We're going for the national postal operator's framework tender. They want pairs of six-axis robot arms, two standing back to back on one plate, to move letter trays between conveyors. It's 225 pairs a year. The halls are indoors, busy and full of paper dust. Each arm carries 13 kg, gripper included, with the centre of mass up to 50 mm in front of the tool face and 80 mm off its axis. Reach is 1,388 mm from the waist axis to the wrist centre. The waist has to cover the full circle with some overlap and turn at 200°/s or more. Repeatability has to be ±0.1 mm.

Things it has to fit: grippers bolt to an ISO 9409-1-40-4-M6 face and need air for two double-acting cylinders plus eight sensor signals. Air arrives in 6 mm tube. A single arm must also go on their existing pedestals, with four M12 on a 250 mm square. The control cabinet exists and gives 200 V servo outputs and 24 V for brakes. The plate may be 1,350 × 650 mm at most. Their hoists lift 150 kg, so that's the limit for one arm, and the mezzanine takes 400 kg for the complete pair. Trays snag on everything, so no cables or hoses outside between the foot and the forearm.

After a power cut the arm must hold its load and still know where it is. Their own technicians do the upkeep, so greasing has to work on site with hand tools, taking off covers at most. Tenders are won on price: I want a pair built for €36,000 without the cabinet. How you make it and who supplies it is up to you.

**Design reasoning**

**What 13 kg asks of each joint**

I number the joints J1 (waist) to J6 (tool). The tool face sits 97 mm from J5, so the load's centre is 147 mm along and 80 mm aside, or 167 mm away. J6 must hold 13 × 9.81 × 0.08 = 10.2 N m. J5 and J4 must hold 13 × 9.81 × 0.167 = 21 N m, about 23 with the wrist's own weight. At J3 the load asks 13 × 9.81 × 0.86 = 110 N m, and I estimate 215 with the links. At J2 it asks 13 × 9.81 × 1.42 = 181 N m, and I estimate 530 with the links. The link weights still have to be confirmed on the scales.

**Reach from a short upper arm and a long forearm**

J2 stands 130 mm ahead of J1 and 450 mm up. The upper arm is 565 mm and the forearm 690 mm, with its axis 65 mm above J3. With J3 bent by 5.4° the wrist centre comes into line with the upper arm, and that reaches 130 + 565 + √(690² + 65²) = 1,388 mm.

The heavy drives stay in the base and near the shoulder and elbow. Putting the J5 motor inside the wrist fails on size: the 200 W motor is 95 mm long and the wrist is 88 mm wide. Driving the wrist from the elbow would need nested shafts through J4, where the harness has to pass. So the J5 and J6 motors lie across the forearm, 135 and 193 mm behind the wrist. Belts run under the side covers, and a spiral mitre pair turns J6's drive round the corner. J5 therefore also turns J6's motor, which the controller must cancel.

**Gears: stiff bearings where the arm tilts them**

±0.1 mm rules out ordinary gear trains with backlash. J3, J5 and J6 get strain wave units. J1, J2 and J4 get cycloidal ones, because of tilt and speed:

- J1: J2's peak of 1,140 N m comes down on it. A size 45 strain wave unit bears about 1,130; the cycloidal unit bears 1,850.
- J2: 164°/s through 170:1 is 4,650 rpm, too fast for a strain wave unit of that size.
- J4: J3 at its peak tilts it with an estimated 470 N m. The cycloidal unit bears 550 and needs no second bearing.

At 3,000 rpm, 1.5 kW is 4.77 N m. J2 gives 4.77 × 170 × 0.8 = 649 N m against 530. J3's 750 W gives 2.39 × 1.5 × 101 × 0.7 = 253 against 215. J4 is rated at 51 and J5 at 33, both against 23. J6's 100 W gives 0.318 × 51 × 0.7 = 11.4 against 10.2. J1 carries no weight; its 1.5 kW motor turns 39 × 81 × 1.5 = 4,740 rpm at 234°/s, below its top of 6,000.

The J2 motor sits in line with its gear, inside the upper arm's barrel, which saves a belt and two pulleys. The upper arm and the elbow each run in a fork, with the gear on the left and a 6824 ball bearing on a hollow steel hub on the right. The bearing's outer ring slides, so only the gear locates the link.

**Holding still without power**

Every motor has a 24 V spring-closed brake. J2 holds 5 × 170 = 850 N m and J3 holds 2.4 × 1.5 × 101 = 364. J4 and J5 hold over 100 against 23, and J6 holds 0.32 × 51 = 16 against 10.2. The encoders are absolute. Three lithium cells on a board in the connector box keep their turn counts, and a sloping hatch gives access to them.

**Stopping a waist that turns more than a circle**

J1 travels ±190°. A fixed lug meeting a fixed buffer would stop it short of one turn. Instead a lug under the shoulder pushes a loose steel dog along a curved track in the base, 41° each way, up to a polyurethane buffer at ±191°. J2 and J3 have steel blocks or cast lands that meet polyurethane bumpers, and J5 has sleeved pins.

**Cables and hoses inside**

The harness rises through J1's hollow gear, loops through the hubs at J2 and J3, and runs through J4. At J1 it lies on the axis between two clamps, 218 mm apart face to face, so the stops twist it by 191° / 0.218 m = 876°/m. Robot cable bears about 180°/m at 10 mm diameter, and more as it gets thinner: 500 at 3.6 mm, 900 at 2 mm. A standard 3.6 mm encoder cable would fail, so each encoder line that crosses J1 is split into two cables of 2.0 and 1.7 mm. The 6 mm air hoses would bear only 300, so they turn in rotary unions. At J4, 200° over 419 mm between the clamps is 477°/m, close under the 500 of the 3.6 mm cables; that they last isn't shown before a twisting test.

Two valves on the forearm feed the gripper. A 12-way socket under the forearm takes the sensor signals.

**Cast links for 150 kg and the price**

Motors and gears weigh 51 kg of the 130 kg arm. If only half of the other 79 kg were castings, iron at 2.7 times the density would add 67 kg and break the hoist limit. The links, shaped covers and connector box are therefore A356 aluminium.

At 450 arms a year I sand cast them. Die casting tools for links up to about 775 mm long would have to be repaid by too few pieces, and welded links would need jigs and straightening. Sand asks for 1° of draft, extra metal on the machined faces and cores with proper prints. Walls run from 14 mm in the base to 10 in the upper arm, 7 in the elbow and 6 in the forearm extension. The seven links are hardened to T6. In the forks and in the J2 and J3 barrels, both seats are finished in one set-up, because they must line up.

Brackets and flat covers are laser-cut steel, bent where needed, which needs no tooling. Hubs, trunnion, mitre shaft and tool flange are turned C45. Motors, gears, belts, bearings, seals, valves and most pulleys are bought.

**The plate**

The plate is 15 mm steel, 1,195 × 580 mm, bolted to the bench beneath. At 30 mm it would weigh 161 kg and bring the pair to 421 kg. Each foot has four M12 on a 250 mm square and two locating pins. A slot lets the left arm's supply cable down.

**Putting it together and greasing it**

The J1 gear drops into the base; its belt and motor follow from below. The shoulder goes on, then the upper arm between the cheeks, with the J2 drive slid in from the left. The elbow repeats this. The J4 motor set enters from above with its belt and slides forward 20 mm, which brings the belt over the gear's pulley. Extension, forearm and wrist follow, then the harness, which comes in ready-made sections joined by plugs, and last the covers.

J1, J2 and J5 are greased under one cover each. J1's nipple then still has the sheet ramp 43 mm above it, so an angled coupler for the grease gun comes with each pair. J3, J4 and J6 have nipples on the outside.

**Check against the brief**

- 13 kg at the stated offsets: met at rest by calculation; J6 is tightest, 11.4 against 10.2 N m. How warm the enclosed motors get while holding it has still to be worked out. Missed in lasting service: the root of the shoulder's left cheek has a factor of 1.02 against fatigue and needs 1.5.
- Reach: met, 1,388 mm.
- Waist: met for each arm by itself, 380° and 234°/s. On the shared plate the arms reach into each other's space, so the controller must keep them apart. Acceleration is to be tested.
- ±0.1 mm: to be tested.
- Tool face (four M6 on a 40 mm circle, 50 mm spigot), pedestal pattern, 200 V motors, 24 V brakes, 6 mm air, two cylinders, eight signals: met. The cabinet must also give 5 V for the encoders and 24 V for valves and sensors, which is to be confirmed.
- Plate: met, 1,195 × 580 mm.
- Mass: met by estimate, 130 kg an arm and 341 kg a pair; to be confirmed on the scales. With both loads the pair makes 367 kg; the operator must say whether the mezzanine's 400 kg also has to carry the bench.
- No outside lines from foot to forearm: met. Two short air hoses lie on the forearm itself.
- Power cut: met by calculation.
- Greasing: met by layout except at J1, where the angled coupler is to be tested; if it doesn't fit in the 43 mm, the ramp needs an opening above the nipple.
- Paper dust: to be tested. The side covers, hatches and connector box close on gaskets; the connector frame, the bottom and blanking plates, the deck cover, the ramp and the cover under the forearm have none. Where the test finds dust inside, these joints need gaskets too.
- €36,000: not costed; suppliers' quotes have to be added up before the tender. Sand casting, laser-cut sheet, the beltless J2 and catalogue parts serve it.

Known weak spots:

- The 2 mm cables at J1 have only 3 % in hand and the 3.6 mm ones at J4 only 5 %; both need a twisting test. J4 has no hard stop, so only the controller keeps its cables from twisting further. It needs one, such as a pushed dog like J1's.
- The root of the shoulder's left cheek works at up to an estimated 98 % of the casting's fatigue strength in the worst pose, even with its thickened haunch. That is a factor of 1 / 0.98 = 1.02, and a break there would drop the arm and its load, so the arm can't be released before the factor is at least 1.5. The stress must fall to 1.02 / 1.5 = 68 % of what it is. How thick the root must be for that, and how it runs into the deck, has to be worked out with J1 and J2 at their peaks. The hollow under the J2 gear is free for it, 42 mm deep; the metal will use up some of the 20 kg left under the hoist limit. The model doesn't have this thicker root yet.
- In a full-speed runaway the J2 bumper is squeezed past half its height, and J3's may bottom. These are crash stops: bumper, gear and links are inspected afterwards. What gear and links take when J3's bottoms has to be worked out before release; if it is too much, that bumper must be taller.
- The J1 belt runs round the harness, whose lower clamp bracket is screwed on from below, so changing this belt means lifting the arm off the plate. Whether that suits the operator's technicians is still to be asked.

design.py (build123d, millimetres) builds the pieces and their assembly, and ends with product, the parts list, where each made piece names the folder of its shop programs. Its other words: bodies: what moves as one, the first standing still; joins: how the copies of a body hold; joints: a tree, each at 0 in the pose drawn; stops: copies that meet at the end of a range; couples: gears, screws, belts and cables; followers: pushed along until they touch; order: each copy with the way it comes from, and how far; show: about six seconds of the product at work; stands: false if it is held, hung or bolted down; mounted: what a wall, door or bench holds; yearly: how many are made in a year; spec: the ratings, loads, sizes and flows of such a product; drives: what moves each axis; tools: tool points with their payload; harnesses: wires and cables with their ends, holds and runs, cut to length; tolerances: datums, sizes and fits that matter, by piece. Part 1 of 5:

FILE: design.py
"""Six-axis industrial robot arm, 13 kg payload, 1388 reach; two stand back to back on one plate.

Each link is drawn with x forward, y to the left and z up, about the axis that it turns on.
An outline is a list of circles (u, v, radius), anticlockwise, joined by their tangents; a negative radius is an inside corner.
(u, v) is (y, z) on a face across x, (x, z) across y, and (x, y) across z.
"""
import math
from collections import defaultdict, namedtuple
from contextlib import contextmanager
from functools import cache

from build123d import *


# ---------------------------------------------------------------- axes and pose
J2_AT = (130, 450)  # ahead of J1, above the foot
ARM_LENGTH = 565
J3_AT = (0, ARM_LENGTH)
J4_RISE = 65
J4_AT = (0, J4_RISE)
FOREARM_LENGTH = 690
FLANGE_DROP = 97
RANGES = {"J1": (-190, 190), "J2": (-90, 150), "J3": (-10, 157.5), "J4": (-200, 200), "J5": (-120, 120), "J6": (-360, 360)}
STOPS = {"J1": (-191, 191), "J2": (-90.5, 151.5), "J3": (-10.7, 158.2), "J5": (-121, 121)}  # the controller keeps the ranges; an overrun meets polyurethane here
RATINGS = {"J1": (400, 900, 234), "J2": (640, 1140, 164), "J3": (265, 730, 219), "J4": (51, 127, 375), "J5": (33, 73, 375), "J6": (11.5, 34, 720)}  # N m rated and peak, degrees a second
PAYLOAD, ARM_GRAMS, TABLE_GRAMS = 13, 130000, 81000
Stand = namedtuple("Stand", "name at heading pose")
STANDS = [
    Stand("left", (-270, -100), 185, {"J1": 65, "J2": -29, "J3": 124.5, "J4": -3, "J5": 81, "J6": 0}),
    Stand("right", (278, 69), 1, {"J1": -44, "J2": -42, "J3": 132.5, "J4": 0, "J5": 86, "J6": 0}),
]

# ---------------------------------------------------------------- shop sizes
DRAFT = 1
STOCK = 2.5  # machining allowance on castings
LEAD_IN = 0.5
EDGE_BREAK, MOUTH_BREAK = 0.4, 0.3  # on the cut edges and the holes that a hand meets; the programs cut them, and only the table plate is drawn so
FORK_STOCK = 2  # on the inner faces of a fork, which are skimmed where the barrel runs
ROUGH = 0.4  # left in a seat that is finished in line with the one across from it
GASKET, RUBBER, FOAM = 1, 1.2, 1.5  # the gap under a cover, and the two sheets that are squeezed into it
PLAY, WIDE_PLAY, PRESS = 0.015, 0.05, 0.01  # on the radius: pilots, pilots over 100, bearing seats
FLOATING, END_FLOAT = ("6824", "6810", "6900"), 0.5  # a support bearing's outer ring slides, so that only the reducer locates the link
PITCH = {3: 0.5, 4: 0.7, 5: 0.8, 6: 1, 8: 1.25, 10: 1.5, 12: 1.75}
TAP_DRILL = {3: 2.5, 4: 3.3, 5: 4.2, 6: 5, 8: 6.8, 10: 8.5, 12: 10.2}
CLEAR = {3: 3.4, 4: 4.5, 5: 5.5, 6: 6.6, 8: 9, 12: 14}
HEAD = {3: 5.5, 4: 7, 5: 8.5, 6: 10, 8: 13, 10: 16, 12: 18}
WASHERS = {4: (4.3, 9, 0.8), 6: (6.4, 12, 1.6), 12: (13, 24, 2.5)}
HEX_KEY = {3: 2.5, 4: 3, 5: 4, 6: 5, 8: 6, 10: 8, 12: 10}
KEYS = {8: (3, 1.2), 10: (3, 1.2), 11: (4, 1.5), 14: (5, 2), 19: (6, 2.5)}  # DIN 6885: shaft -> key width, height above the shaft


def ring(pcd, count, start=0, at=(0, 0)):
    return [(at[0] + pcd / 2 * math.cos(a), at[1] + pcd / 2 * math.sin(a)) for a in (math.radians(start + 360 * k / count) for k in range(count))]


def grid(us, vs):
    return [(u, v) for u in us for v in vs]


def oblong(u0, u1, v0, v1, r=0):
    return [(u0 + r, v0 + r, r), (u1 - r, v0 + r, r), (u1 - r, v1 - r, r), (u0 + r, v1 - r, r)]


# ---------------------------------------------------------------- drives
Motor = namedtuple("Motor", "watts frame length corner pilot pcd m flange shaft reach cap brake amps grams")
MOTOR_1500 = Motor(1500, 100, 140, 10, 95, 115, 6, 10, 19, 25, 22, 5, 8.5, 5200)
MOTOR_750 = Motor(750, 80, 130, 11, 70, 90, 6, 10, 19, 34, 22, 2.4, 4.8, 3100)
MOTOR_400 = Motor(400, 60, 110, 8, 50, 70, 4, 7, 14, 25, 18, 1.3, 2.6, 1600)
MOTOR_200 = Motor(200, 60, 95, 8, 50, 70, 4, 7, 11, 22, 18, 1.3, 1.3, 1200)
MOTOR_100 = Motor(100, 40, 98, 4, 30, 46, 3, 5, 8, 17, 18, 0.32, 0.8, 650)
MOTORS = {"J1": MOTOR_1500, "J2": MOTOR_1500, "J3": MOTOR_750, "J4": MOTOR_400, "J5": MOTOR_200, "J6": MOTOR_100}

# Gear units (case, output, input shaft), sold with the robot maker's hole patterns and grease ports; teeth, pins and rollers are left off
# size: a cycloidal unit's rated N m, or a hat-shaped strain wave unit's frame; flange: the case under its screws
Reducer = namedtuple("Reducer", "size ratio d thick flange pcd count m out_d out_long out_pcd out_count out_m shaft bore reach grams")
REDUCERS = {
    "J1": Reducer(440, 80, 190, 35, 35, 178, 16, 6, 156, 26, 128, 12, 8, 60, 46, 24, 11500),
    "J2": Reducer(780, 170, 190, 47, 36, 178, 16, 6, 156, 26, 128, 12, 8, 40, 19, 0, 10000),
    "J3": Reducer(40, 100, 170, 26, 20, 158, 16, 6, 138, 24, 116, 8, 8, 60, 46, 11, 7000),
    "J4": Reducer(130, 55, 115, 40, 40, 106, 12, 5, 94, 10, 80, 6, 6, 46, 34, 25, 3000),
    "J5": Reducer(20, 50, 90, 14, 14, 83, 12, 3, 70, 16, 52, 12, 4, 14, 0, 12, 1200),
    "J6": Reducer(17, 50, 80, 12, 12, 74, 6, 3, 66, 18, 57, 8, 3, 10, 0, 31, 900),
}
CYCLOIDAL = {"J1": 1850, "J2": 2150, "J4": 550}  # N m of tilt that their main bearings allow
OUTPUT_PINS = {"J1": (6, (64, 0)), "J2": (6, (63, 12.5)), "J3": (6, (58, 0)), "J4": (6, ring(80, 1, 60)[0]), "J5": (4, (26, 0)), "J6": (3, (28, 0))}  # diamond pins; each clocks the link on its output
# Inlet and drain. J4's are reached through the forearm extension; J6 is fed from the wrist's nipple, and drains through the mitre gears' room
GREASE_PORTS = {"J1": ("output", grid((-34,), (-25, 25))), "J2": ("case", ring(80, 2)), "J3": ("output", ring(68, 2, 60)),
                "J4": ("output", ring(80, 2)), "J5": ("case", grid((23.5,), (-23.5, 23.5))), "J6": ("case", [(20, -15), (-11, 9)])}
R1, R2, R3, R4, R5, R6 = REDUCERS.values()
# A lip seal is pressed against a shoulder. The output enters it with its spigot, and a cone to ISO 6194-1 opens the lip
Seal = namedtuple("Seal", "d wide shoulder spigot spigot_long")
SEALS = {"J2": Seal(166, 8, 160, 149, 3.3), "J3": Seal(148, 6, 142, 131, 12.3), "J5": Seal(76, 4, 73, 66, 7.8), "J6": Seal(76, 6, 70, 62, 2.3)}
SEAL_CONE, SEAL_SINK = 25, {"J2": 0.5, "J3": 0.5, "J5": 0.5, "J6": 7}  # degrees; from the case to the seal
TRUNNION_SEAL = (12, 24, 4.5)  # keeps the wrist's grease off the J6 belt
BEARINGS = {"6824": (120, 150, 16), "6810": (50, 65, 7), "6900": (10, 22, 6)}

BELT_PITCH = 5  # HTD 5M
BELT_LINE = 0.57  # the cords lie this far above the tips
GROOVE_R, GROOVE_DEEP, GROOVE_FLARE, TOOTH_EDGE = 1.6, 2.1, 6, 0.48
Pulley = namedtuple("Pulley", "teeth face rim bore")
PULLEYS = {"54": Pulley(54, 15, 2, R1.shaft), "36": Pulley(36, 15.5, 2, 19), "40": Pulley(40, 14.5, 2, R4.shaft), "25": Pulley(25, 14.5, 2, 14),
           "32": Pulley(32, 9.5, 1.5, 14), "20": Pulley(20, 9.5, 1.5, 11), "18": Pulley(18, 9.5, 1.5, 8)}
PULLEY_SOCKET, PULLEY_RECESS = 10, 3  # a hollow shaft sits this deep in its pulley, and the screw heads this deep
Belt = namedtuple("Belt", "driver driven length wide")
BELTS = {"J1": Belt("36", "54", 400, 15), "J3": Belt("36", "54", 615, 15), "J4": Belt("25", "40", 305, 12), "J5": Belt("20", "32", 400, 9), "J6": Belt("18", "18", 480, 9)}
MITRE_MODULE, MITRE_TEETH, MITRE_FACE, MITRE_BACK, MITRE_BORE, MITRE_HUB = 1.5, 20, 6, 28, 10, 22
MITRE_SPIRAL, MITRE_LEAD, MITRE_KEY, SPACER_D = 35, 180, 10, 13.5


def pitch_radius(pulley):
    return PULLEYS[pulley].teeth * BELT_PITCH / (2 * math.pi)


def centres(joint):
    """The distance between the shafts at which the joint's belt is taut."""
    belt = BELTS[joint]
    a, b = pitch_radius(belt.driver), pitch_radius(belt.driven)
    free = belt.length - math.pi * (a + b)
    return round((free + math.sqrt(free**2 - 8 * (b - a) ** 2)) / 4, 1)


J3_BELT_ANGLE, J6_BELT_ANGLE = 254, 189
J1_MOTOR_AT = (-centres("J1"), 0)
J3_MOTOR_AT = ring(2 * centres("J3"), 1, J3_BELT_ANGLE, J3_AT)[0]
J4_MOTOR_AT = (0, J4_RISE - centres("J4"))
J5_MOTOR_AT = (-centres("J5"), 0)
J6_MOTOR_AT = ring(2 * centres("J6"), 1, J6_BELT_ANGLE)[0]
OUTPUT_FACE = {"J1": 257, "J2": 83, "J3": 65, "J4": 271, "J5": 36.5, "J6": -76}  # along the joint's axis
MOTOR_FACE = {"J1": 156, "J3": 100, "J4": 181, "J5": 56, "J6": -56}
HEAVY_PLATE, MIDDLE_PLATE, LIGHT_PLATE = 6, 4, 3
BELT_SHIM = 1  # forked, so that it slides under the slackened J4 motor bracket; the fitter picks from 0.4 to 1.6 to tension the belt
J1_PLATE_SCREWS = grid((-106, -52), (-58, 58))
J3_PLATE_SLOTS = grid((-58, -75), (-42, 42))  # about the motor, u away from the joint
J4_BRACKET_SCREWS = grid((144, 160), (-43.5, 43.5))
J5_PLATE_SLOTS = grid((-16, 16), (-39, 39))
J6_PLATE_SLOTS = grid((-12, 12), (30,))
HUB_FLANGE, HUB_PILOT, HUB_BORE, HUB_PCD, HUB_WALL = 172, 151, 108, 162, 12
TRUNNION_FLANGE, TRUNNION_PILOT, TRUNNION_PCD, TRUNNION_SEAT = 86, 66, 77, 55
TUBE_SCREW_PCD = {"J1": 58, "J4": 43}
CLAMP_BAND, CLAMP_WIDE = 2, 12

# ---------------------------------------------------------------- end stops and origins
STOP_LONG, STOP_WIDE, STOP_HIGH, STOP_SINK, STOP_GRIP = 35, 25, 26, 8, 17.5  # a steel block, let into its link so that the screws take no shear
STOP_BLOCK, STOP_SCREWS = oblong(-STOP_LONG / 2, STOP_LONG / 2, -STOP_WIDE / 2, STOP_WIDE / 2, 3), grid((-8, 8), (0,))
# Crash stops behind the controller's limits; bumper and reducer are inspected after a hit
BUMPERS, BUMPER_WIDE, BUMPER_HIGH, BUMPER_GRIP = {"Large bumper": 38, "Small bumper": 24}, 16, 24, 5
# J1 goes more than a turn: a lug under the shoulder pushes a curved dog along a track in the base, up to a buffer at either end
TRACK, TRACK_DEEP, TRACK_CORNER = (101, 125), 40, 8
DOG_HIGH, DOG_PLAY, DOG_CORNER, BUFFER_HIGH, BUFFER_PLAY = 65, 0.5, 2, 39, 2
LUG_HALF, DOG_HALF, BUFFER_HALF = 10, 20, 22  # degrees from the middle to the centres of the corners
DOG_SWING = STOPS["J1"][1] - 180 + LUG_HALF + DOG_HALF
BUFFER_AT = DOG_SWING + DOG_HALF + math.degrees(math.asin((DOG_CORNER + TRACK_CORNER) / (TRACK[0] + BUFFER_PLAY + TRACK_CORNER))) + BUFFER_HALF
WRIST_STOP_AT, WRIST_STOP_PIN, WRIST_STOP_SLEEVE = (-69, -2), (10, 32), (26, 14)  # in each cheek of the forearm; diameter and length
# A 6 mm pin through two reamed holes sets each origin: J1, J2 and J4 at 0, J3 and J5 at 90; J6 takes a gauge with two 4 mm pins
ZERO_AT = {"J1": (117, 115), "J2": (0, -94), "J3": (0, -90), "J4": (0, -84), "J5": (-39, -29)}
J6_ZERO_AT = [(12, -40), (0, -82)]

# ---------------------------------------------------------------- plate under both arms
TABLE = oblong(-585, 610, -325, 255, 3)
TABLE_THICK = 15
BENCH_BOLTS = ring(272, 4, 10)  # about each foot; the bench is bolted on from below
TABLE_SLOT = [(242, -225, 27), (242, -130, 27)]

# ---------------------------------------------------------------- base and connector box
FOOT_HALF, FOOT_THICK, DATUM = 150, 28, 155
FOOT_BOLTS = grid((-125, 125), (-125, 125))
FOOT_DOWELS = [(100, 135), (100, -135), (-88, 135)]
FOOT_EARTH_AT = (0, 12)
FOOT_EARTH_SEAT, FOOT_EARTH_SINK = 16, 1.5  # a spot face, kept free of paint, for the screw and an M6 ring terminal
COLUMN_R, BASE_HIGH, BASE_WALL = 140, 218, 14
COLLAR = oblong(-116, 128, 178, 208, 6)
COLLAR_POINTS, TUNNEL_POINTS = grid((-98,), (-125, 125)), grid((-144,), (-65, 65))  # threads for the optional J1 range blocks
TUNNEL_HALF, TUNNEL_TOP, BASE_REAR = 105, 197, -155
BASE_CEILING = 184
BOTTOM_MOUTH = [(0, 0, 112), (-132, 78, 8), (-132, -78, 8)]
BOTTOM_PLATE = [(0, 0, 127), (-132, 90, 12), (-132, -90, 12)]
BOTTOM_SCREWS = [(120, 0), *grid((30,), (-116, 116)), *grid((-130,), (-95, 95))]
FRAME_REAR, BOX_REAR, BOX_HALF, BOX_WALL = -174, -257, 93, 5
BOX_FRONT = FRAME_REAR - GASKET
FRAME = oblong(-TUNNEL_HALF, TUNNEL_HALF, 2, TUNNEL_TOP, 5)
BOX = oblong(-BOX_HALF, BOX_HALF, 6, 193, 9)
BOX_SCREWS = grid((-99, 99), (18, 100, 188))
FRAME_SCREWS, FRAME_GRIP = [(-97, 59), (97, 144)], 12  # sunk under the gasket; they hold the frame while the box is off
PLUG_PLATE, PLUG_PLATE_SCREWS = oblong(42, 87, 15, 71, 4), [(48, 20), (82, 66)]  # where the box's leads meet the arm harness
HATCH_SLOPE, HATCH_AT = 38, (-222, 0, 164)
BATTERY_HATCH, HATCH_SCREWS = oblong(-85, 85, -37, 37, 5), grid((-78, 78), (-30, 30))
BLANK_SCREWS = grid((-17, 17), (-24, 24))
POWER_AT, SIGNAL_AT, EARTH_AT = (52, 102), (35, 50), (-5, 112)
INNER_EARTHS, INNER_EARTH_SEAT, EARTH_WASHER = grid((-32, -58), (100,)), -242, (4.3, 8, 0.5)  # one for the supply's earth, one for the bond to the shoulder
POWER_SCREWS, SIGNAL_SCREWS = ring(58, 4, 45), grid((-37, 37), (-12, 12))
AIR_AT = grid((-62, -34), (50,))
BOARD = oblong(-80, 80, 88, 180, 3)
BOARD_SCREWS = grid((-74, 74), (122, 174)) + [(0, 112)]
BOARD_SEAT, BOARD_THICK = -168, 1.6
ENCODER_PLUGS = {joint: (20 * k - 50, 96) for k, joint in enumerate(RANGES)}
CELLS, HOLDER_PEGS = grid((-26, 0, 26), (122,)), [(-6, 2.75), (6, 49.25)]  # plus pins, and the pegs about them
CONTROLLER_PLUG_AT = (-54, 121)
CONTROLLER_PINS = ["+5V", "GND", *(f"{joint}_{line}" for joint in RANGES for line in "AB"), "+5V", "GND", "SCREEN", "SCREEN"]


def encoder_nets(joint):
    """Supply, serial pair, back-up, and the screen's drain wire, which the board bonds to the housing."""
    return ["+5V", "GND", f"{joint}_A", f"{joint}_B", "BAT", "SCREEN"]


# ---------------------------------------------------------------- shoulder
DECK = [(0, 0, 145), (128, -111, 10), (128, 111, 10)]
DECK_LOW, DECK_TOP = 220, 270
DECK_UNDER = 245
SHOULDER_CHEEK = [(*J2_AT, 109), (72, 353, 87)]  # at the covers
SHOULDER_GAP, SHOULDER_SEAT = 87.5, 155
LID_HIGH, LID_EDGE, LID_WALL, PAD_HIGH, RIM_INSET = 14, 9, 4, 3, 7
SHOULDER_RIM_SCREWS = [(70, 533), (180, 536), (223, 441), (166, 344), (83, 275), (-8, 331), (14, 437)]
SHOULDER_POSTS = ring(116, 2, 90, J2_AT)
# A rib sweeps from the back of each cheek into the deck, and runs out under the deck cover
RIB_HALF, RIB_BACK, RIB_FRONT, RIB_SWEEP, RIB_ROOT = 104, -15, 40, 60, 6
RIB = [(-80, 250, 0), (RIB_FRONT, 250, 0), (RIB_FRONT, 350, 0), (RIB_BACK, 350, 0), (RIB_BACK - RIB_SWEEP, DECK_TOP - 1 + RIB_SWEEP, -RIB_SWEEP), (-80, DECK_TOP - 1, 0)]
HAUNCH_TOE, HAUNCH_ROOT, HAUNCH_TOP = 73, 10, 305  # the left rib, whose cheek carries the J2 reducer, thickens inward under the ramp
DOME_R, DOME_FRONT, DOME_WINGS, DOME_SEAT, DOME_TOP = 143, -22, (6, RIB_HALF + 4), 293, 323  # the wings run on under the cheeks: to x, from y
DOME_SCREWS = grid((-61,), (-114, 114)) + [(-130, 0)]
DOME_PLUG_ANGLE, DOME_PLUG_LEVEL, DOME_PLUG_BORE = 251, 282, 10
RAMP_HALF, RAMP_TOP, RAMP_FOOT, RAMP_SLOPE, RAMP_ENDS = 85, 308, 116, 40, (-40, 136)
TROUGH_FALL = 6  # the deck cover dips behind the ramp, under the laid-back upper arm
RAMP_SCREWS = grid((129,), (-50, 50))
RAMP_LAP_SCREWS = grid((-33,), (-78, 78))
SIDE_LUG, REAR_LUG, REAR_LUG_HALF = oblong(-90, -52, 226, 260, 5), oblong(-156, -120, 226, 256, 3), 55
SIDE_LUG_SCREWS, REAR_LUG_SCREWS = grid((-81, -61), (243,)), grid((-40, 40), (241,))  # M10 for the transport brackets, by which the arm is lifted
CHEEK_SEAM, SEAM_WIDE, SEAM_DEEP = 146, 3, 1.5  # an arc about J2 on the inner face of the right cheek
J2_STOP_RADII, J2_STOP_ANGLES = (148, 131), (118, 79)  # the upper arm's blocks for the backward and the forward stop
HARNESS_WINDOW, WINDOW_WALL = [(62, 293, 16), (34, 297, 16)], 14
BOND_AT, BOND_SEAT = (24, 398), -122  # the shoulder's earth screw

# ---------------------------------------------------------------- upper arm
BARREL_R, BARREL_HALF, BEAM_HALF, ARM_WALL = 109, 86, 68, 10
BEAM = [(0, -10, 90), (74, -22, 16), (8, 384, 16), (-40, 434, 16), (-104, 440, 16), (-64, 130, 60), (-46, 0, 60)]
SCOOP_START, SCOOP_HALF, SCOOP_DEEP = 255, 50, 18
ELBOW_CHEEK = [(*J3_AT, 98), (-16, 564, 92), (*J3_MOTOR_AT, 62)]  # at the covers
CHEEK_ROOT, ROOT_SLOPE, ROOT_HIGH = [(J3_MOTOR_AT[0] + 3, 352, 58), (J3_MOTOR_AT[0], 380, 55)], 48, 20  # where a cheek flows into the beam
ELBOW_GAP, ELBOW_SEAT = 78.5, 126
ELBOW_RIM_SCREWS = [(12, 660), (80, 540), (26, 419), (-62, 320), (-104, 445), (-99, 573)]
ELBOW_POSTS = [(0, 635), (-32, 520), (-36, 474)]
MOTOR_WINDOW = oblong(-52.5, 52.5, -52.5, 52.5, 12)  # the J2 motor goes in through it
ARM_HATCH_HALF, ARM_HATCH_ENDS, ARM_HATCH_SEAT = 50, (150, 284), -117.5  # to the harness tie and the motor plugs
ARM_HATCH, ARM_HATCH_SCREWS = oblong(-ARM_HATCH_HALF, ARM_HATCH_HALF, *ARM_HATCH_ENDS, 10), grid((-43.5, 43.5), (160, 217, 274))
ARM_HATCH_LAP, ARM_MOUTH_R = 13, 30  # the opening under the hatch has round corners, since J1 twists the beam both ways
ARM_MOUTH = oblong(ARM_HATCH_LAP - ARM_HATCH_HALF, ARM_HATCH_HALF - ARM_HATCH_LAP, ARM_HATCH_ENDS[0] + ARM_HATCH_LAP, ARM_HATCH_ENDS[1] - ARM_HATCH_LAP, ARM_MOUTH_R)
TIE_BRIDGE_AT = (-28, -30, 190)

# ---------------------------------------------------------------- elbow
ELBOW_R, ELBOW_HALF, BLOCK_HALF, ELBOW_FRONT, ELBOW_TOP, ELBOW_WALL = 96, 77, 70, 267, 127, 7
BLOCK = [(0, 10, 22), (210, 7, 20), (252, -18, -20), (290, 18, 16), (290, 111, 16), (6, 99, 28), (-36, 56, 30)]
BELLY = [(40, -23, 24), (212, -23, 24), (232, -6, 24), (40, 30, 24)]
ELBOW_MOUTH = oblong(16, 208, -51, 51, 8)
ELBOW_PLATE = oblong(4, 238, -61, 61, 8)
ELBOW_PLATE_SCREWS = grid((10, 120, 230), (-56, 56))
LEDGE_TOP, LEDGE_ENDS, LEDGE_EDGE = 114, (108, 172), 37
FEED_RIB_WALL, FEED_RIB_HIGH = 13, 18  # along each side wall; it feeds the ledge from the heavy front as the casting freezes
PLUG_WALL, PLUG_BRACKET_SCREWS = 104, grid((118,), (-43.5, 43.5))  # where the arm harness meets the forearm's
UNIONS_AT = grid((-17, 5), (88,))
ZERO_LUG = [(-6, -82, 12), (0, -82.2, 12), (6, -82, 12), (46, -76, -16), (52, -58, 0), (-52, -58, 0), (-46, -76, -16)]  # seen along J4, on elbow and extension alike
ELBOW_NIPPLE_AT = (116, 7)
ELBOW_DRAIN_AT = (108, 27)
GREASE_BOSS = 56  # pressure lines lead from the nipple to the J3 reducer and back to the drain
LAND_AT, LAND_LEVEL = (118, 62), -16  # under the block, where the folded elbow meets its bumper
ELBOW_STOP_ANGLE, ELBOW_STOP_Y = 137, 57.5  # the block on the barrel, for the other end of the range
ELBOW_STOP = Plane((0, ELBOW_STOP_Y, 0), x_dir=(0, 1, 0), z_dir=Vector(1, 0, 0).rotate(Axis.Y, -ELBOW_STOP_ANGLE))

# ---------------------------------------------------------------- forearm, about J5
EXTENSION_REAR, FOREARM_REAR, COVER_REAR, FORK_ROOT = -421.5, -270, -252, -88
FORE_HALF, FORE_HIGH, FORE_WALL, TIP_R = 69, 63, 6, 54
FORK_GAP, FORK_RELIEF, FORE_SEAT, FORE_COVER_GRIP = 45.5, 1.5, 63.5, 4
FORE_COVER_SEAT = FORE_SEAT + GASKET
FORE_SIDE = [(0, 0, TIP_R), (-110, 2, 60), (COVER_REAR + 9, 53, 9), (COVER_REAR + 9, -53, 9), (-110, -2, 60)]  # at the covers
FORE_CROWNS = {1: [(COVER_REAR, 72), (-165, 85), (32, 85), (TIP_R, 75)], -1: [(COVER_REAR, 74), (-205, 81), (22, 81), (TIP_R, 70)]}  # the covers in plan: left, right
FORE_COVER_SCREWS = [(49, 0), *grid((-90,), (-54, 54)), *grid((-245,), (-52, 52))]
FORE_BOLTS, FORE_DOWELS = ring(66, 6), [(52, 20), (-52, 0)]
J4_NIPPLE_AT, J4_NIPPLE_SINK, J4_NIPPLE_ROOM = (-412, 0), 8, 16  # the recess takes a grease coupler and a socket
EXTENSION_BORE, EXTENSION_GRIP = 58, 16
FORE_MOUTH = oblong(-251, -112, -36, 36, 8)
FORE_PLATE = oblong(-264, -98, -46, 46, 6)
FORE_PLATE_SCREWS = grid((-258, -104), (-40, 40))
OPTION_COVER = oblong(-215, -100, -40, 40, 9)
OPTION_SCREWS = grid((-208, -107), (-33, 33))
OPTION_BLANK = Plane((-100.2, 0, -67.5), x_dir=(0, 1, 0), z_dir=Vector(1, 0, 0).rotate(Axis.Y, 2))  # on the drafted front
HAND_SOCKET_AT, HAND_SOCKET_D, HAND_SOCKET_WALL = (-160, -12), 15, 2.5  # eight inputs from the gripper; it goes in from inside, wired
PLUG_BORE = 80

# ---------------------------------------------------------------- wrist and flange, with J6 along -z
WRIST_R, WRIST_HALF, NOSE_HALF, NOSE_FACE, CAP_FLANGE, CAP_END = 52, 44, 45, -48, 7, -73
CAP_SCREWS = grid((-37.5, 37.5), (-37, 37))
NIPPLE_AT, DRAIN_AT = (-15, -37), (22, -37)
DISC_D, DISC_BACK, DISC_FACE = 90, -74, -89
FLANGE_SPIGOT, FLANGE_RECESS, FLANGE_PIN, FLANGE_PCD = 49.98, 25.01, 6, 40  # ISO 9409-1-40-4-M6: the middles of 50 h8 and 25 H7, and 6 H7

# ---------------------------------------------------------------- valve set
VALVE_BLOCK = oblong(-250, -145, -32, 20)
VALVE_BLOCK_HIGH = 26
VALVE_BLOCK_SCREWS = [(-228, -22), (-155, 10)]
VALVE_PORTS = [(-182, 10), (-182, -8)]
VALVE_OUTLETS = (-182, -215)
VALVE_LEAD_AT = (-167, -20)  # shut by the manifold's foot
VALVE_SCREWS = grid((-240, -198), (-26,))
UPRIGHTS = [(-160, -6, 28, 75), (-195, 32, 64, 66)]  # x, from y, to y, height
SHEET = 2

# Harness clamps: link, bore, the face under the tab, screw, the way from the screw to the ring, and the sheet between tab and nut
Clamp = namedtuple("Clamp", "link bore way level screw toward sheet", defaults=(0,))
CLAMPS = {"base": Clamp("base", 17, "-Z", 62, (8, 96), 270), "shoulder": Clamp("shoulder", 17, "-Y", -122, (48, 368), -30),
          "arm": Clamp("upper arm", 15, "-Y", -100, (-62, 452), -15), "J4": Clamp("elbow", 11, "+Z", 57.5, (24, -14.5), 90, SHEET),
          "elbow": Clamp("elbow", 15, "+Z", 91, (30, 17.5), 270), "forearm": Clamp("forearm", 15, "+Z", -9, (-235, 16.5), 270),
          "J1 lower": Clamp("base", 13, "-X", 8.5, (-15.5, 38), 0, LIGHT_PLATE), "J1 upper": Clamp("shoulder", 17, "-Y", 10.5, (-17.5, 268), 0, LIGHT_PLATE)}

# Two brackets hold the harness on the J1 axis, just over the bottom plate and just under the ramp
LOWER_CLAMP, UPPER_CLAMP = CLAMPS["J1 lower"], CLAMPS["J1 upper"]
LOWER_SEAT, LOWER_SCREWS, LOWER_HALF, LOWER_REACH, LOWER_END = 62, grid((72, 96), (0,)), 24, 104, 30  # under a lug in the base
J1_UNIONS_AT, UNION_HOLE = grid((29,), (-11, 11)), 14.2
UPPER_SCREWS, UPPER_FOOT, UPPER_TOE, UPPER_ARCH = grid((-104, -84), (-3,)), (-112, -76), -12, (279, 292)  # on the deck; its web arches over the J1 output screws
BRACKET_CORNER = 3

# Plug pairs between the sections of the harness: housing, its cut-out in the sheet, and the place (y, z)
BASE_PLUGS = {"arm power": ("Mini-Fit 2x6", (27, 10), (68, 27)), "wrist power": ("Micro-Fit 2x9", (28.5, 7.5), (68, 43)), "hand": ("DF11 18", (20.5, 5.5), (65, 57))}
ELBOW_PLUGS = {"power": ("Micro-Fit 2x6", (7.5, 19.5), (43.5, 93)), "encoders": ("DF11 12", (5.5, 14.5), (21, 93)), "hand": ("DF11 18", (5.5, 20.5), (32, 93))}

# ================================================================ modelling aids
WAYS = {"+X": (1, 0, 0), "-X": (-1, 0, 0), "+Y": (0, 1, 0), "-Y": (0, -1, 0), "+Z": (0, 0, 1), "-Z": (0, 0, -1)}
SIDES = (("+Y", 1), ("-Y", -1))
SLOPE = math.tan(math.radians(DRAFT))


def spot(way, level, at=(0, 0)):
    """The point (u, v) on the face that looks along way. A slanted face is given as a Plane."""
    if isinstance(way, Plane):
        return way.from_local_coords((*at, level))
    u, v = at
    return Vector({"X": (level, u, v), "Y": (u, level, v), "Z": (u, v, level)}[way[1]])


def seat(way, level, at=(0, 0), turn=0):
    """The plane at that point, its x turned from u toward v."""
    toward = spot(way, 0, ring(2, 1, turn)[0]) - spot(way, 0)
    return Plane(spot(way, level, at), x_dir=toward, z_dir=way.z_dir if isinstance(way, Plane) else WAYS[way])


def inset(outline, by):
    return [(u, v, r - by) for u, v, r in outline]


def shifted(points, by, turn=0):
    c, s = math.cos(math.radians(turn)), math.sin(math.radians(turn))
    return [(by[0] + c * u - s * v, by[1] + s * u + c * v, *r) for u, v, *r in points]


def tangents(outline):
    """The outward direction, as an angle, of the straight that leaves each circle."""
    return [math.atan2(b[1] - a[1], b[0] - a[0]) - math.acos((a[2] - b[2]) / math.dist(a[:2], b[:2])) for a, b in zip(outline, outline[1:] + outline[:1])]


def corners(outline):
    """Start, middle and end of the arc on each circle."""
    out, angles = [], tangents(outline)
    for (u, v, r), a, b in zip(outline, angles[-1:] + angles, angles):
        sweep = (b - a) % math.tau if r >= 0 else -((a - b) % math.tau)
        out.append([(u + r * math.cos(a + sweep * f), v + r * math.sin(a + sweep * f)) for f in (0, 0.5, 1)])
    return out


def on_rim(outline, points, by=RIM_INSET):
    """Each point set square to the nearest edge, at that distance inside it."""
    ways, out = ring(2, 1440), []
    for u, v in points:
        gap, c, s = min((max(c * (a - u) + s * (b - v) + r for a, b, r in outline), c, s) for c, s in ways)
        out.append((round(u + c * (gap - by), 1), round(v + s * (gap - by), 1)))
    return out


def flat(outline):
    """The outline as a face on the XY plane."""
    if len(outline) == 1:
        return Face(Wire.make_circle(outline[0][2], Plane((*outline[0][:2], 0))))
    arcs, edges = corners(outline), []
    for (_, _, r), arc, following in zip(outline, arcs, arcs[1:] + arcs[:1]):
        if r:
            edges.append(Edge.make_three_point_arc(*arc))
        edges.append(Edge.make_line(arc[2], following[0]))
    return Face(Wire(edges))


def prism(outline, way, start, end, draft=0, edge=0, root=0):
    """The outline extruded along way from start to end, with draft; edge rounds the far end and root the near one."""
    if not isinstance(way, Plane) and way in ("-X", "+Y", "-Z"):
        outline = [(u, -v, r) for u, v, r in reversed(outline)]
    with BuildPart() as body:
        extrude(flat(outline), abs(end - start), dir=(0, 0, 1), taper=draft)
        if edge:
            fillet(body.faces().sort_by(Axis.Z)[-1].edges(), edge)
        if root:
            fillet(body.faces().sort_by(Axis.Z)[0].edges(), root)
    return seat(way, start) * body.solid()


def across(outline, half, edge=0):
    """A body parted at y = 0 and drafted both ways, which has the outline at its two sides."""
    left, right = (prism(inset(outline, -half * SLOPE), way, 0, side * half, DRAFT, edge) for way, side in SIDES)
    return left.fuse(right)


def blended(body, other, radius):
    """Two bodies joined, with a fillet where they meet."""
    with BuildPart() as both:
        add(body)
        add(other)
        fillet(both.edges(Select.NEW), radius)
    return both.part


def rods(d, way, start, end, points=((0, 0),), draft=0):
    return [prism([(*p, d / 2)], way, start, end, draft) for p in points]


def block(x0, x1, y0, y1, z0, z1):
    return Solid.make_box(x1 - x0, y1 - y0, z1 - z0, Plane((x0, y0, z0)))


def chamfered(profile):
    """A turned profile of (radius, z) or (radius, z, chamfer) as plain points."""
    out = []
    for before, here, after in zip(profile[-1:] + profile, profile, profile[1:] + profile[:1]):
        for other in (before, after) if len(here) > 2 else ():
            f = here[2] / math.dist(here[:2], other[:2])
            out.append((here[0] + (other[0] - here[0]) * f, here[1] + (other[1] - here[1]) * f))
        if len(here) == 2:
            out.append(here)
    return out


def turned(profile):
    with BuildPart() as body:
        with BuildSketch(Plane.XZ):
            Polygon(*chamfered(profile), align=None)
        revolve(axis=Axis.Z)
    return body.solid()


def sleeve(bore, outside, z0, z1):
    return turned([(bore / 2, z0), (outside / 2, z0), (outside / 2, z1), (bore / 2, z1)])


# Machined features. Each lies on the face that looks along way, at level.
Facing = namedtuple("Facing", "what way level outline stock", defaults=(STOCK,))
Pocket = namedtuple("Pocket", "what way level outline depth")
Bore = namedtuple("Bore", "what way level at d depth cored fit", defaults=(True,))
BackFace = namedtuple("BackFace", "what way level at d opening far", defaults=(0,))  # a face behind a wall, cut through its opening; far: a smaller one that the cutter sinks into
LineBore = namedtuple("LineBore", "what way level at d depth opening", defaults=(0,))  # finished through the opening on the far side, in one set-up with the seat there
Track = namedtuple("Track", "what way level radii swing depth corner")  # a curved groove about the origin, to both sides of u
SideCut = namedtuple("SideCut", "what way level outline depth away")  # a recess in a side wall, swept by a disc cutter that comes from away
Holes = namedtuple("Holes", "what way level points d depth")
Spots = namedtuple("Spots", "what way level points d depth")  # counterbores and spot faces
Reamed = namedtuple("Reamed", "what way level points d depth")
Taps = namedtuple("Taps", "what way level points d depth")


def curved(track):
    with BuildSketch(seat(track.way, track.level)) as groove:
        with BuildLine():
            inner = CenterArc((0, 0), track.radii[0] + track.corner, -track.swing, 2 * track.swing)
            outer = CenterArc((0, 0), track.radii[1] - track.corner, -track.swing, 2 * track.swing)
            for end in (0, 1):
                Line(inner @ end, outer @ end)
        make_face()
        offset(amount=track.corner)
    return Solid.extrude(groove.sketch.face(), seat(track.way, 0).z_dir * -track.depth)


def drilled_depth(cut):
    return cut.depth + (3 * PITCH[cut.d] if isinstance(cut, Taps) else 2 if isinstance(cut, Reamed) and cut.d > 5 else 0)


def drill_size(cut):
    return TAP_DRILL[cut.d] if isinstance(cut, Taps) else round(cut.d) - (0.2 if cut.d > 5 else 0.1) if isinstance(cut, Reamed) else cut.d


def drill_point(d):
    return d / 2 * math.tan(math.radians(20))


def removed(cut):
    """The solids that a machined feature takes away."""
    if isinstance(cut, Facing):
        return [prism(cut.outline, cut.way, cut.level, cut.level + cut.stock + 3)]
    if isinstance(cut, Pocket):
        return [prism(cut.outline, cut.way, cut.level, cut.level + cut.depth + 1).translate(seat(cut.way, 0).z_dir * -cut.depth)]
    if isinstance(cut, SideCut):
        return [prism(cut.outline, opposite(cut.way), cut.level, cut.level + cut.depth)]
    if isinstance(cut, Track):
        return [curved(cut)]
    r = cut.d / 2
    if isinstance(cut, BackFace):
        return [seat(cut.way, cut.level, cut.at) * sleeve(0, cut.d, -4, 0)]
    if isinstance(cut, LineBore):
        return [seat(cut.way, cut.level, cut.at) * sleeve(0, cut.d, -cut.depth, 0)]
    if isinstance(cut, Bore):
        mouth = [(r, -LEAD_IN), (r + LEAD_IN, 0)] if cut.fit else [(r, 0)]
        return [seat(cut.way, cut.level, cut.at) * turned([(0, -cut.depth), (r, -cut.depth), *mouth, (0, 0)])]
    if isinstance(cut, Spots):
        tool = sleeve(0, cut.d, -cut.depth, 1)
    else:
        core, deep = drill_size(cut) / 2, drilled_depth(cut)
        step = [] if isinstance(cut, Holes) else [(core, -cut.depth)] * (deep > cut.depth) + [(r, -cut.depth)]
        tool = turned([(0, -deep - drill_point(2 * core)), (core, -deep), *step, (r, 0.5), (0, 0.5)])
    return [seat(cut.way, cut.level, p) * tool for p in cut.points]


def machined(blank, cuts):
    with BuildPart() as piece:
        add(blank)
        for kinds in ((Facing, Pocket, SideCut, BackFace, LineBore), (Bore, Spots, Track), (Holes, Reamed, Taps)):
            if tools := [tool for cut in cuts if isinstance(cut, kinds) for tool in removed(cut)]:
                add(tools, mode=Mode.SUBTRACT)
    return piece.part


# A casting is its pattern's body less its cores; the cores run on into their prints.
Casting = namedtuple("Casting", "body cores prints")


def hollowed(body, room, mouth, way, level):
    """A shell whose room is a core, with its print under the mouth."""
    core_print = prism(mouth, way, level, level + 15, 3)
    return Casting(body, [room + core_print], [core_print])


def poured(casting):
    with BuildPart() as metal:
        add(casting.body)
        for core in casting.cores:
            add(core, mode=Mode.SUBTRACT)
    return metal.part


def case_screws(unit, at=(0, 0)):
    return ring(unit.pcd, unit.count, 0 if unit.count == 6 else 180 / unit.count, at)


def output_screws(unit, at=(0, 0)):
    if unit is REDUCERS["J2"]:  # three beside each side of a motor's flange
        return [p for start in (-22.5, 0, 22.5) for p in ring(unit.out_pcd, 4, start, at)]
    return ring(unit.out_pcd, unit.out_count, 180 / unit.out_count, at)


def clamp_seat(name):
    clamp = CLAMPS[name]
    above = clamp.level + STOCK * (1 if clamp.way[0] == "+" else -1)
    return [Spots("clamp seat", clamp.way, above, [clamp.screw], 16, STOCK), Taps("clamp screw", clamp.way, clamp.level, [clamp.screw], 5, 10)]


def clamp_boss(name, foot):
    clamp = CLAMPS[name]
    return rods(13, clamp.way, foot, clamp.level + 2 * (1 if clamp.way[0] == "+" else -1), [clamp.screw])


def output_pin(joint, way, level, depth):
    d, at = OUTPUT_PINS[joint]
    return Reamed("output pin", way, level, [at], d + 2 * PLAY, depth)


def zeroing_hole(joint, way, level, depth, axis=(0, 0)):
    return Reamed("zeroing hole", way, level, shifted([ZERO_AT[joint]], axis), 6, depth)


def fork_pads(at, radius, inner):
    return [pad for way, side in SIDES for pad in rods(2 * radius, way, side * (inner - FORK_STOCK), side * (inner + 5), [at])]


def fork_faces(at, radius, inner, opening, far=0):
    """Both inner faces of a fork, skimmed in the set-up that cuts the reducer's seat."""
    return [BackFace(f"{hand} cheek", "+Y", level, at, 2 * radius + 4, opening, far) for hand, level in (("left", inner), ("right", 4 - inner))]


def seal_back(joint):
    """From the output face to the shoulder that the seal is pressed against."""
    return REDUCERS[joint].out_long - SEAL_SINK[joint] - SEALS[joint].wide


def seal_seat(joint, way, level, at, through, cored):
    seal, deep = SEALS[joint], level - OUTPUT_FACE[joint] - seal_back(joint)
    return [Bore("seal seat", way, level, at, seal.d, deep, cored), Bore("seal shoulder", way, level - deep, at, seal.shoulder, through - deep, cored, False)]


def fork_seats(joint, at, radius, floor, inner, right_floor):
    """A fork's seats: reducer and seal in the left cheek, support hub in the right."""
    unit, opening = REDUCERS[joint], SEALS[joint].shoulder
    case, hub = OUTPUT_FACE[joint] + unit.out_long, -(inner - 1.5 + HUB_WALL)
    return [Bore("reducer seat", "+Y", floor, at, unit.d, floor - case, opening - 2 * STOCK),
            *seal_seat(joint, "+Y", case, at, case - inner + FORK_STOCK + 1, opening - 2 * STOCK),
            Taps("reducer screws", "+Y", case, case_screws(unit, at), unit.m, 16),
            *fork_faces(at, radius, inner, opening),
            Bore("hub seat", "-Y", right_floor, at, HUB_FLANGE + 0.6, hub - right_floor, HUB_PILOT - 2 * STOCK, False),
            Bore("hub pilot roughed", "-Y", hub, at, HUB_PILOT - ROUGH, HUB_WALL + FORK_STOCK, HUB_PILOT - 2 * STOCK),
            LineBore("hub pilot in line", "+Y", 1 - inner, at, HUB_PILOT, HUB_WALL, opening),
            Taps("hub screws", "-Y", hub, ring(HUB_PCD, 6, 0, at), 5, 14.5),
            zeroing_hole(joint, "-Y", right_floor, -right_floor - inner + FORK_STOCK + 1, at)]


def barrel_seats(joint, half, radius, opening):
    """A barrel's seats: the reducer's output on the left, the support bearing on the right."""
    unit, face = REDUCERS[joint], OUTPUT_FACE[joint]
    _, outside, wide = BEARINGS["6824"]
    return [*(Bore("barrel end", way, side * (half + STOCK), (0, 0), 2 * radius + 4, STOCK, cored, False) for (way, side), cored in zip(SIDES, (opening, 138))),
            Bore("output pilot", "+Y", half, (0, 0), SEALS[joint].spigot, half - face, opening),
            BackFace("screw seats", "+Y", face - 12, (0, 0), unit.out_pcd + 16, opening),
            Holes("output screws", "+Y", face, output_screws(unit), CLEAR[unit.out_m], 13),
            output_pin(joint, "+Y", face, 7),
            Bore("bearing seat roughed", "-Y", -half, (0, 0), outside - ROUGH, wide + END_FLOAT, 138),
            LineBore("bearing seat in line", "+Y", wide + END_FLOAT - half, (0, 0), outside + 2 * PLAY, wide + END_FLOAT, opening),
            Bore("bearing shoulder", "-Y", wide + END_FLOAT - half, (0, 0), 143, 8, 138, False),
            zeroing_hole(joint, "-Y", -half, 8)]


def stop_block_seat(way, level, at=(0, 0), turn=0, above=1):
    return [Pocket("stop block seat", way, level + above, shifted(inset(STOP_BLOCK, -0.2), at, turn), STOP_SINK + above),
            Taps("stop block screws", way, level - STOP_SINK, shifted(STOP_SCREWS, at, turn), 8, 14.5)]


def bumper_face(axis, angle, radial, aside, y, upright=False):
    """The face that carries a bumper: it lies that far aside of the ray from the axis, and looks back at it."""
    [at], [ray], [toward] = shifted([(radial, aside)], axis, angle), ring(2, 1, angle), ring(2, 1, angle - math.copysign(90, aside))
    return Plane(spot("+Y", y, at), x_dir=WAYS["+Y"] if upright else spot("+Y", 0, ray), z_dir=spot("+Y", 0, toward))


BUMPER_BACK = STOP_WIDE / 2 + BUMPER_HIGH
J2_BLOCKS = [(ring(2 * r, 1, angle)[0], angle) for r, angle in zip(J2_STOP_RADII, J2_STOP_ANGLES)]
J2_STRIKES = [(r, angle - stop, side) for r, angle, stop, side in zip(J2_STOP_RADII, J2_STOP_ANGLES, STOPS["J2"], (1, -1))]
J2_BUMPERS = [bumper_face(J2_AT, angle, r + 1, side * BUMPER_BACK, SHOULDER_GAP - BUMPER_WIDE / 2 - 0.5) for r, angle, side in J2_STRIKES]

J3_BUMPERS = {"Large bumper": bumper_face(J3_AT, 90 - STOPS["J3"][1], LAND_AT[0], LAND_LEVEL - BUMPER_HIGH, LAND_AT[1]),
              "Small bumper": bumper_face(J3_AT, ELBOW_STOP_ANGLE + 90 - STOPS["J3"][0], ELBOW_R + BUMPER_WIDE / 2 + 2.5, BUMPER_BACK, 65, True)}
DOG_TRACK = Track("dog track", "+Z", BASE_HIGH, TRACK, BUFFER_AT + BUFFER_HALF, TRACK_DEEP, TRACK_CORNER)
CURVED = {"Stop dog": Track("outline", "+Z", DOG_HIGH, (TRACK[0] + DOG_PLAY, TRACK[1] - DOG_PLAY), DOG_HALF, DOG_HIGH, DOG_CORNER),
          "J1 buffer": Track("outline", "+Z", BUFFER_HIGH, (TRACK[0] + BUFFER_PLAY, TRACK[1] - BUFFER_PLAY), BUFFER_HALF, BUFFER_HIGH, TRACK_CORNER)}


def beside_track(by):
    """The dog's track, with its walls and floor moved out by that much."""
    return curved(DOG_TRACK._replace(level=BASE_HIGH + 10, radii=(TRACK[0] - by, TRACK[1] + by), depth=TRACK_DEEP + 10 + by, corner=TRACK_CORNER + by))


def bumper_screws(faces):
    return [Taps("bumper screw", face, 0, [(0, 0)], 5, 12.5) for face in faces]


# ================================================================ castings
@cache
def cast_base():
    top = BASE_HIGH + 2 * STOCK
    with BuildPart() as body:
        add(across(oblong(-FOOT_HALF, FOOT_HALF, -1.5, FOOT_THICK, 1), FOOT_HALF))
        add(prism(oblong(-153, 153, -151, 151, 18), "+Z", -10, 40), mode=Mode.INTERSECT)
        with BuildSketch(Plane.XZ) as column:
            Polygon((0, 10), (COLUMN_R + 9, 10), (COLUMN_R + 9, FOOT_THICK - 1), (COLUMN_R, FOOT_THICK + 3), (COLUMN_R, top), (0, top), align=None)
            fillet(column.vertices().sort_by_distance((COLUMN_R, FOOT_THICK + 3, 0))[0], 10)
        revolve(axis=Axis.Z)
        add(across(COLLAR, COLUMN_R + 1.5, 3) & prism(oblong(-119, 131, -143, 143, 18), "+Z", 170, 215))
        fillet(body.edges(Select.NEW), 6)
        add(across(oblong(BASE_REAR - 1.5, -40, 0.5, TUNNEL_TOP, 3), TUNNEL_HALF))
        add(prism(oblong(-24, 24, 1, 26, 2), "+Y", 140, DATUM + 2, DRAFT))  # datum pads
        add(across(oblong(140, DATUM + 2, 1, 26, 2), 24))
        add(block(100, DATUM + 2.4, -60, 60, BASE_HIGH + 0.5, top))  # tooling lug, faced off
    prints = [*rods(145, "+Z", 170, BASE_HIGH), *rods(R1.d - 2 * STOCK, "+Z", 199, BASE_HIGH + 10), *rods(2 * COLUMN_R + 70, "+Z", top, BASE_HIGH + 35),
              prism(BOTTOM_MOUTH, "-Z", 20, -45), prism(oblong(-91, 91, 13, BASE_CEILING, 8), "-X", -70, BASE_REAR - 45)]
    with BuildPart() as core:
        inner = COLUMN_R - BASE_WALL
        add(turned([(0, 17), (inner, 17, 5), (inner, 206, 6), (104, 206, 6), (104, BASE_CEILING - 1, 5), (0, BASE_CEILING - 1)]))
        add(beside_track(10), mode=Mode.SUBTRACT)
        add([*prints, beside_track(-STOCK)])
        add(rods(18, "-Z", 210, MOTOR_FACE["J1"] + HEAVY_PLATE - STOCK, J1_PLATE_SCREWS), mode=Mode.SUBTRACT)
        add(prism([(*CLAMPS["base"].screw, 8), (12, 128, 8)], "+Z", 66, 80), mode=Mode.SUBTRACT)
        add(clamp_boss("base", 70), mode=Mode.SUBTRACT)
        add(prism([(*LOWER_SCREWS[0], 8), (inner + 2, 0, 8)], "+Z", LOWER_SEAT + 4, LOWER_SEAT + 18), mode=Mode.SUBTRACT)  # the lug for the J1 lower bracket
        add(rods(13, "-Z", LOWER_SEAT + 8, LOWER_SEAT - 2, LOWER_SCREWS), mode=Mode.SUBTRACT)
    return Casting(body.part, [core.part], prints)


def cuts_base():
    case, plate = OUTPUT_FACE["J1"] - R1.out_long - R1.thick, MOTOR_FACE["J1"] + HEAVY_PLATE
    return [Facing("mounting face", "-Z", 0, oblong(-162, 162, -160, 160), 4.5),
            Pocket("bottom plate recess", "-Z", 0, inset(BOTTOM_PLATE, -0.5), 5),
            Taps("bottom plate screws", "-Z", 5, BOTTOM_SCREWS, 4, 8),
            Holes("foot bolts", "-Z", 0, FOOT_BOLTS, CLEAR[12], FOOT_THICK + 2),
            Reamed("foot dowels", "-Z", 0, FOOT_DOWELS, 8 + 2 * PLAY, FOOT_THICK + 2),
            Spots("motor plate seats", "-Z", plate - STOCK, J1_PLATE_SCREWS, 20, STOCK),
            Taps("motor plate screws", "-Z", plate, J1_PLATE_SCREWS, 6, 12),
            *clamp_seat("base"),
            Spots("bracket seats", "-Z", LOWER_SEAT - STOCK, LOWER_SCREWS, 16, STOCK), Taps("bracket screws", "-Z", LOWER_SEAT, LOWER_SCREWS, 5, 11),
            *(Pocket("foot bolt seat", way, side * FOOT_HALF, oblong(y - 18, y + 18, FOOT_THICK, FOOT_THICK + 12, 5.5), 38) for way, side in (("+X", 1), ("-X", -1)) for _, y in FOOT_BOLTS[:2]),
            Facing("top", "+Z", BASE_HIGH, oblong(-142, 160, -142, 142), 2 * STOCK),
            Bore("reducer seat", "+Z", BASE_HIGH, (0, 0), R1.d, BASE_HIGH - case, 145),
            Taps("reducer screws", "+Z", case, case_screws(R1), R1.m, 15),
            DOG_TRACK,
            zeroing_hole("J1", "+Z", 209, 33),
            Taps("range block points", "+Z", 208.5, COLLAR_POINTS, 8, 16), Taps("range block points", "+Z", TUNNEL_TOP + 1, TUNNEL_POINTS, 4, 8),
            Facing("rear", "-X", BASE_REAR, oblong(-108, 108, -2, 202), 3.5),
            Taps("box and frame screws", "-X", BASE_REAR, BOX_SCREWS + FRAME_SCREWS, 4, 12),
            Facing("side datum", "+Y", DATUM, oblong(-26, 26, 0, 28)),
            Facing("front datum", "+X", DATUM, oblong(-26, 26, 0, 28)),
            Spots("earth seat", "-Y", -FOOT_HALF, [FOOT_EARTH_AT], FOOT_EARTH_SEAT, FOOT_EARTH_SINK),
            Taps("earth point", "-Y", FOOT_EARTH_SINK - FOOT_HALF, [FOOT_EARTH_AT], 6, 10)]


def make_base():
    return machined(poured(cast_base()), cuts_base())


@cache
def cast_connector_frame():
    front = BASE_REAR
    with BuildPart() as body:
        add(prism(FRAME, "-X", front + 2, FRAME_REAR - 2, 2))
        add(prism(oblong(-89, 89, 13, 186, 9), "+X", FRAME_REAR - 3, front - 5, 2, 3), mode=Mode.SUBTRACT)
        add(prism(oblong(-84, 84, 18, 102, 8), "+X", front - 6, front + 3, 2), mode=Mode.SUBTRACT)
        add(rods(9, "-X", front - 4, BOARD_SEAT - 2, BOARD_SCREWS, 3))
        add(rods(10, "-X", front + 2, BOARD_SEAT - 2, PLUG_PLATE_SCREWS, 2))
    return Casting(body.part, [], [])


def cuts_connector_frame():
    front = BASE_REAR
    return [Facing("front", "+X", front, inset(FRAME, -8), 2), Holes("box and frame screws", "+X", front, BOX_SCREWS + FRAME_SCREWS, CLEAR[4], 20),
            Facing("rear", "-X", FRAME_REAR, inset(FRAME, -2), 2), Spots("board seats", "-X", BOARD_SEAT - 2, BOARD_SCREWS + PLUG_PLATE_SCREWS, 10, 2),
            Spots("frame screw heads", "-X", FRAME_REAR, FRAME_SCREWS, 8, front - FRAME_GRIP - FRAME_REAR),
            Taps("board and plug plate screws", "-X", BOARD_SEAT, BOARD_SCREWS + PLUG_PLATE_SCREWS, 3, 8)]


def make_connector_frame():
    return machined(poured(cast_connector_frame()), cuts_connector_frame())


HATCH = Plane(HATCH_AT, x_dir=(0, 1, 0), z_dir=(-math.sin(math.radians(HATCH_SLOPE)), 0, math.cos(math.radians(HATCH_SLOPE))))
BLANK = seat("-Y", -BOX_HALF + 1, (-219, 60))


@cache
def cast_connector_box():
    def hood(wall):
        with BuildPart() as shape:
            add(prism(inset(BOX, wall), "-X", BOX_FRONT + (3 if wall else 0), BOX_REAR + (wall or -2), 1.5))
            split(bisect_by=HATCH.offset(-wall or 2), keep=Keep.BOTTOM)
            split(bisect_by=Plane((BOX_REAR, 0, 22), z_dir=(-1, 0, -1)).offset(-wall), keep=Keep.BOTTOM)
        return shape.part

    with BuildPart() as body:
        add(hood(0))
        add(prism(inset(FRAME, 1), "-X", BOX_FRONT + 2, BOX_FRONT - BOX_WALL, 2))
        add(prism(oblong(-BOX_HALF - 2, BOX_HALF + 2, 28, 92, 3), "-X", BOX_FRONT, BOX_REAR + 6, 1.5))  # pads for type plate and blanking plate
    with BuildPart() as room:
        add(hood(BOX_WALL))
        add(rods(15, "+X", BOX_REAR, INNER_EARTH_SEAT + 2, [EARTH_AT, *INNER_EARTHS], 3), mode=Mode.SUBTRACT)
    return hollowed(body.part, room.part, inset(BOX, BOX_WALL - 0.5), "+X", BOX_FRONT + 2)


def cuts_connector_box():
    return [Facing("flange", "+X", BOX_FRONT, inset(FRAME, -8), 2), Holes("box screws", "+X", BOX_FRONT, BOX_SCREWS, CLEAR[4], 6),
            Facing("rear", "-X", BOX_REAR, oblong(-95, 95, 15, 145), 2),
            Bore("power receptacle", "-X", BOX_REAR, POWER_AT, 40.4, 6, 0, False),
            Pocket("signal receptacle", "-X", BOX_REAR, shifted(oblong(-30, 30, -15, 15, 6), SIGNAL_AT), 6),
            Taps("receptacle screws", "-X", BOX_REAR, [*shifted(POWER_SCREWS, POWER_AT), *shifted(SIGNAL_SCREWS, SIGNAL_AT)], 4, 7),
            Taps("outer earth screw", "-X", BOX_REAR, [EARTH_AT], 4, 9),
            Spots("inner earth seats", "+X", INNER_EARTH_SEAT + 2, INNER_EARTHS, 16, 2), Taps("inner earth screws", "+X", INNER_EARTH_SEAT, INNER_EARTHS, 4, 9),
            Holes("air inlets", "-X", BOX_REAR, AIR_AT, 14.2, 6),
            Facing("hatch seat", HATCH, 0, oblong(-95, 95, -47, 47), 2),
            Pocket("hatch", HATCH, 0, oblong(-70, 70, -28, 28, 8), 6),
            Taps("hatch screws", HATCH, 0, HATCH_SCREWS, 4, 7),
            Pocket("blanking plate seat", BLANK, 3, oblong(-31, 31, -40, 40, 6), 3),
            Bore("spare outlet", BLANK, 0, (0, 0), 26, 8, 0, False),
            Taps("blanking plate screws", BLANK, 0, BLANK_SCREWS, 4, 9)]


def make_connector_box():
    return machined(poured(cast_connector_box()), cuts_connector_box())


def cheek_room(outline, way, side, floor, seat_at, wall):
    """The hollow of a cheek, open under its cover, with its core print."""
    return prism(inset(outline, wall), way, side * floor, side * (seat_at + 35), root=4)


def seam(at, radius, inner):
    """A groove round that point, in the inner face of a right cheek."""
    return seat("-Y", -inner, at) * turned([(radius - 0.5, -1), (radius + SEAM_WIDE + 0.5, -1), (radius + SEAM_WIDE - 0.5, SEAM_DEEP), (radius + 0.5, SEAM_DEEP)])
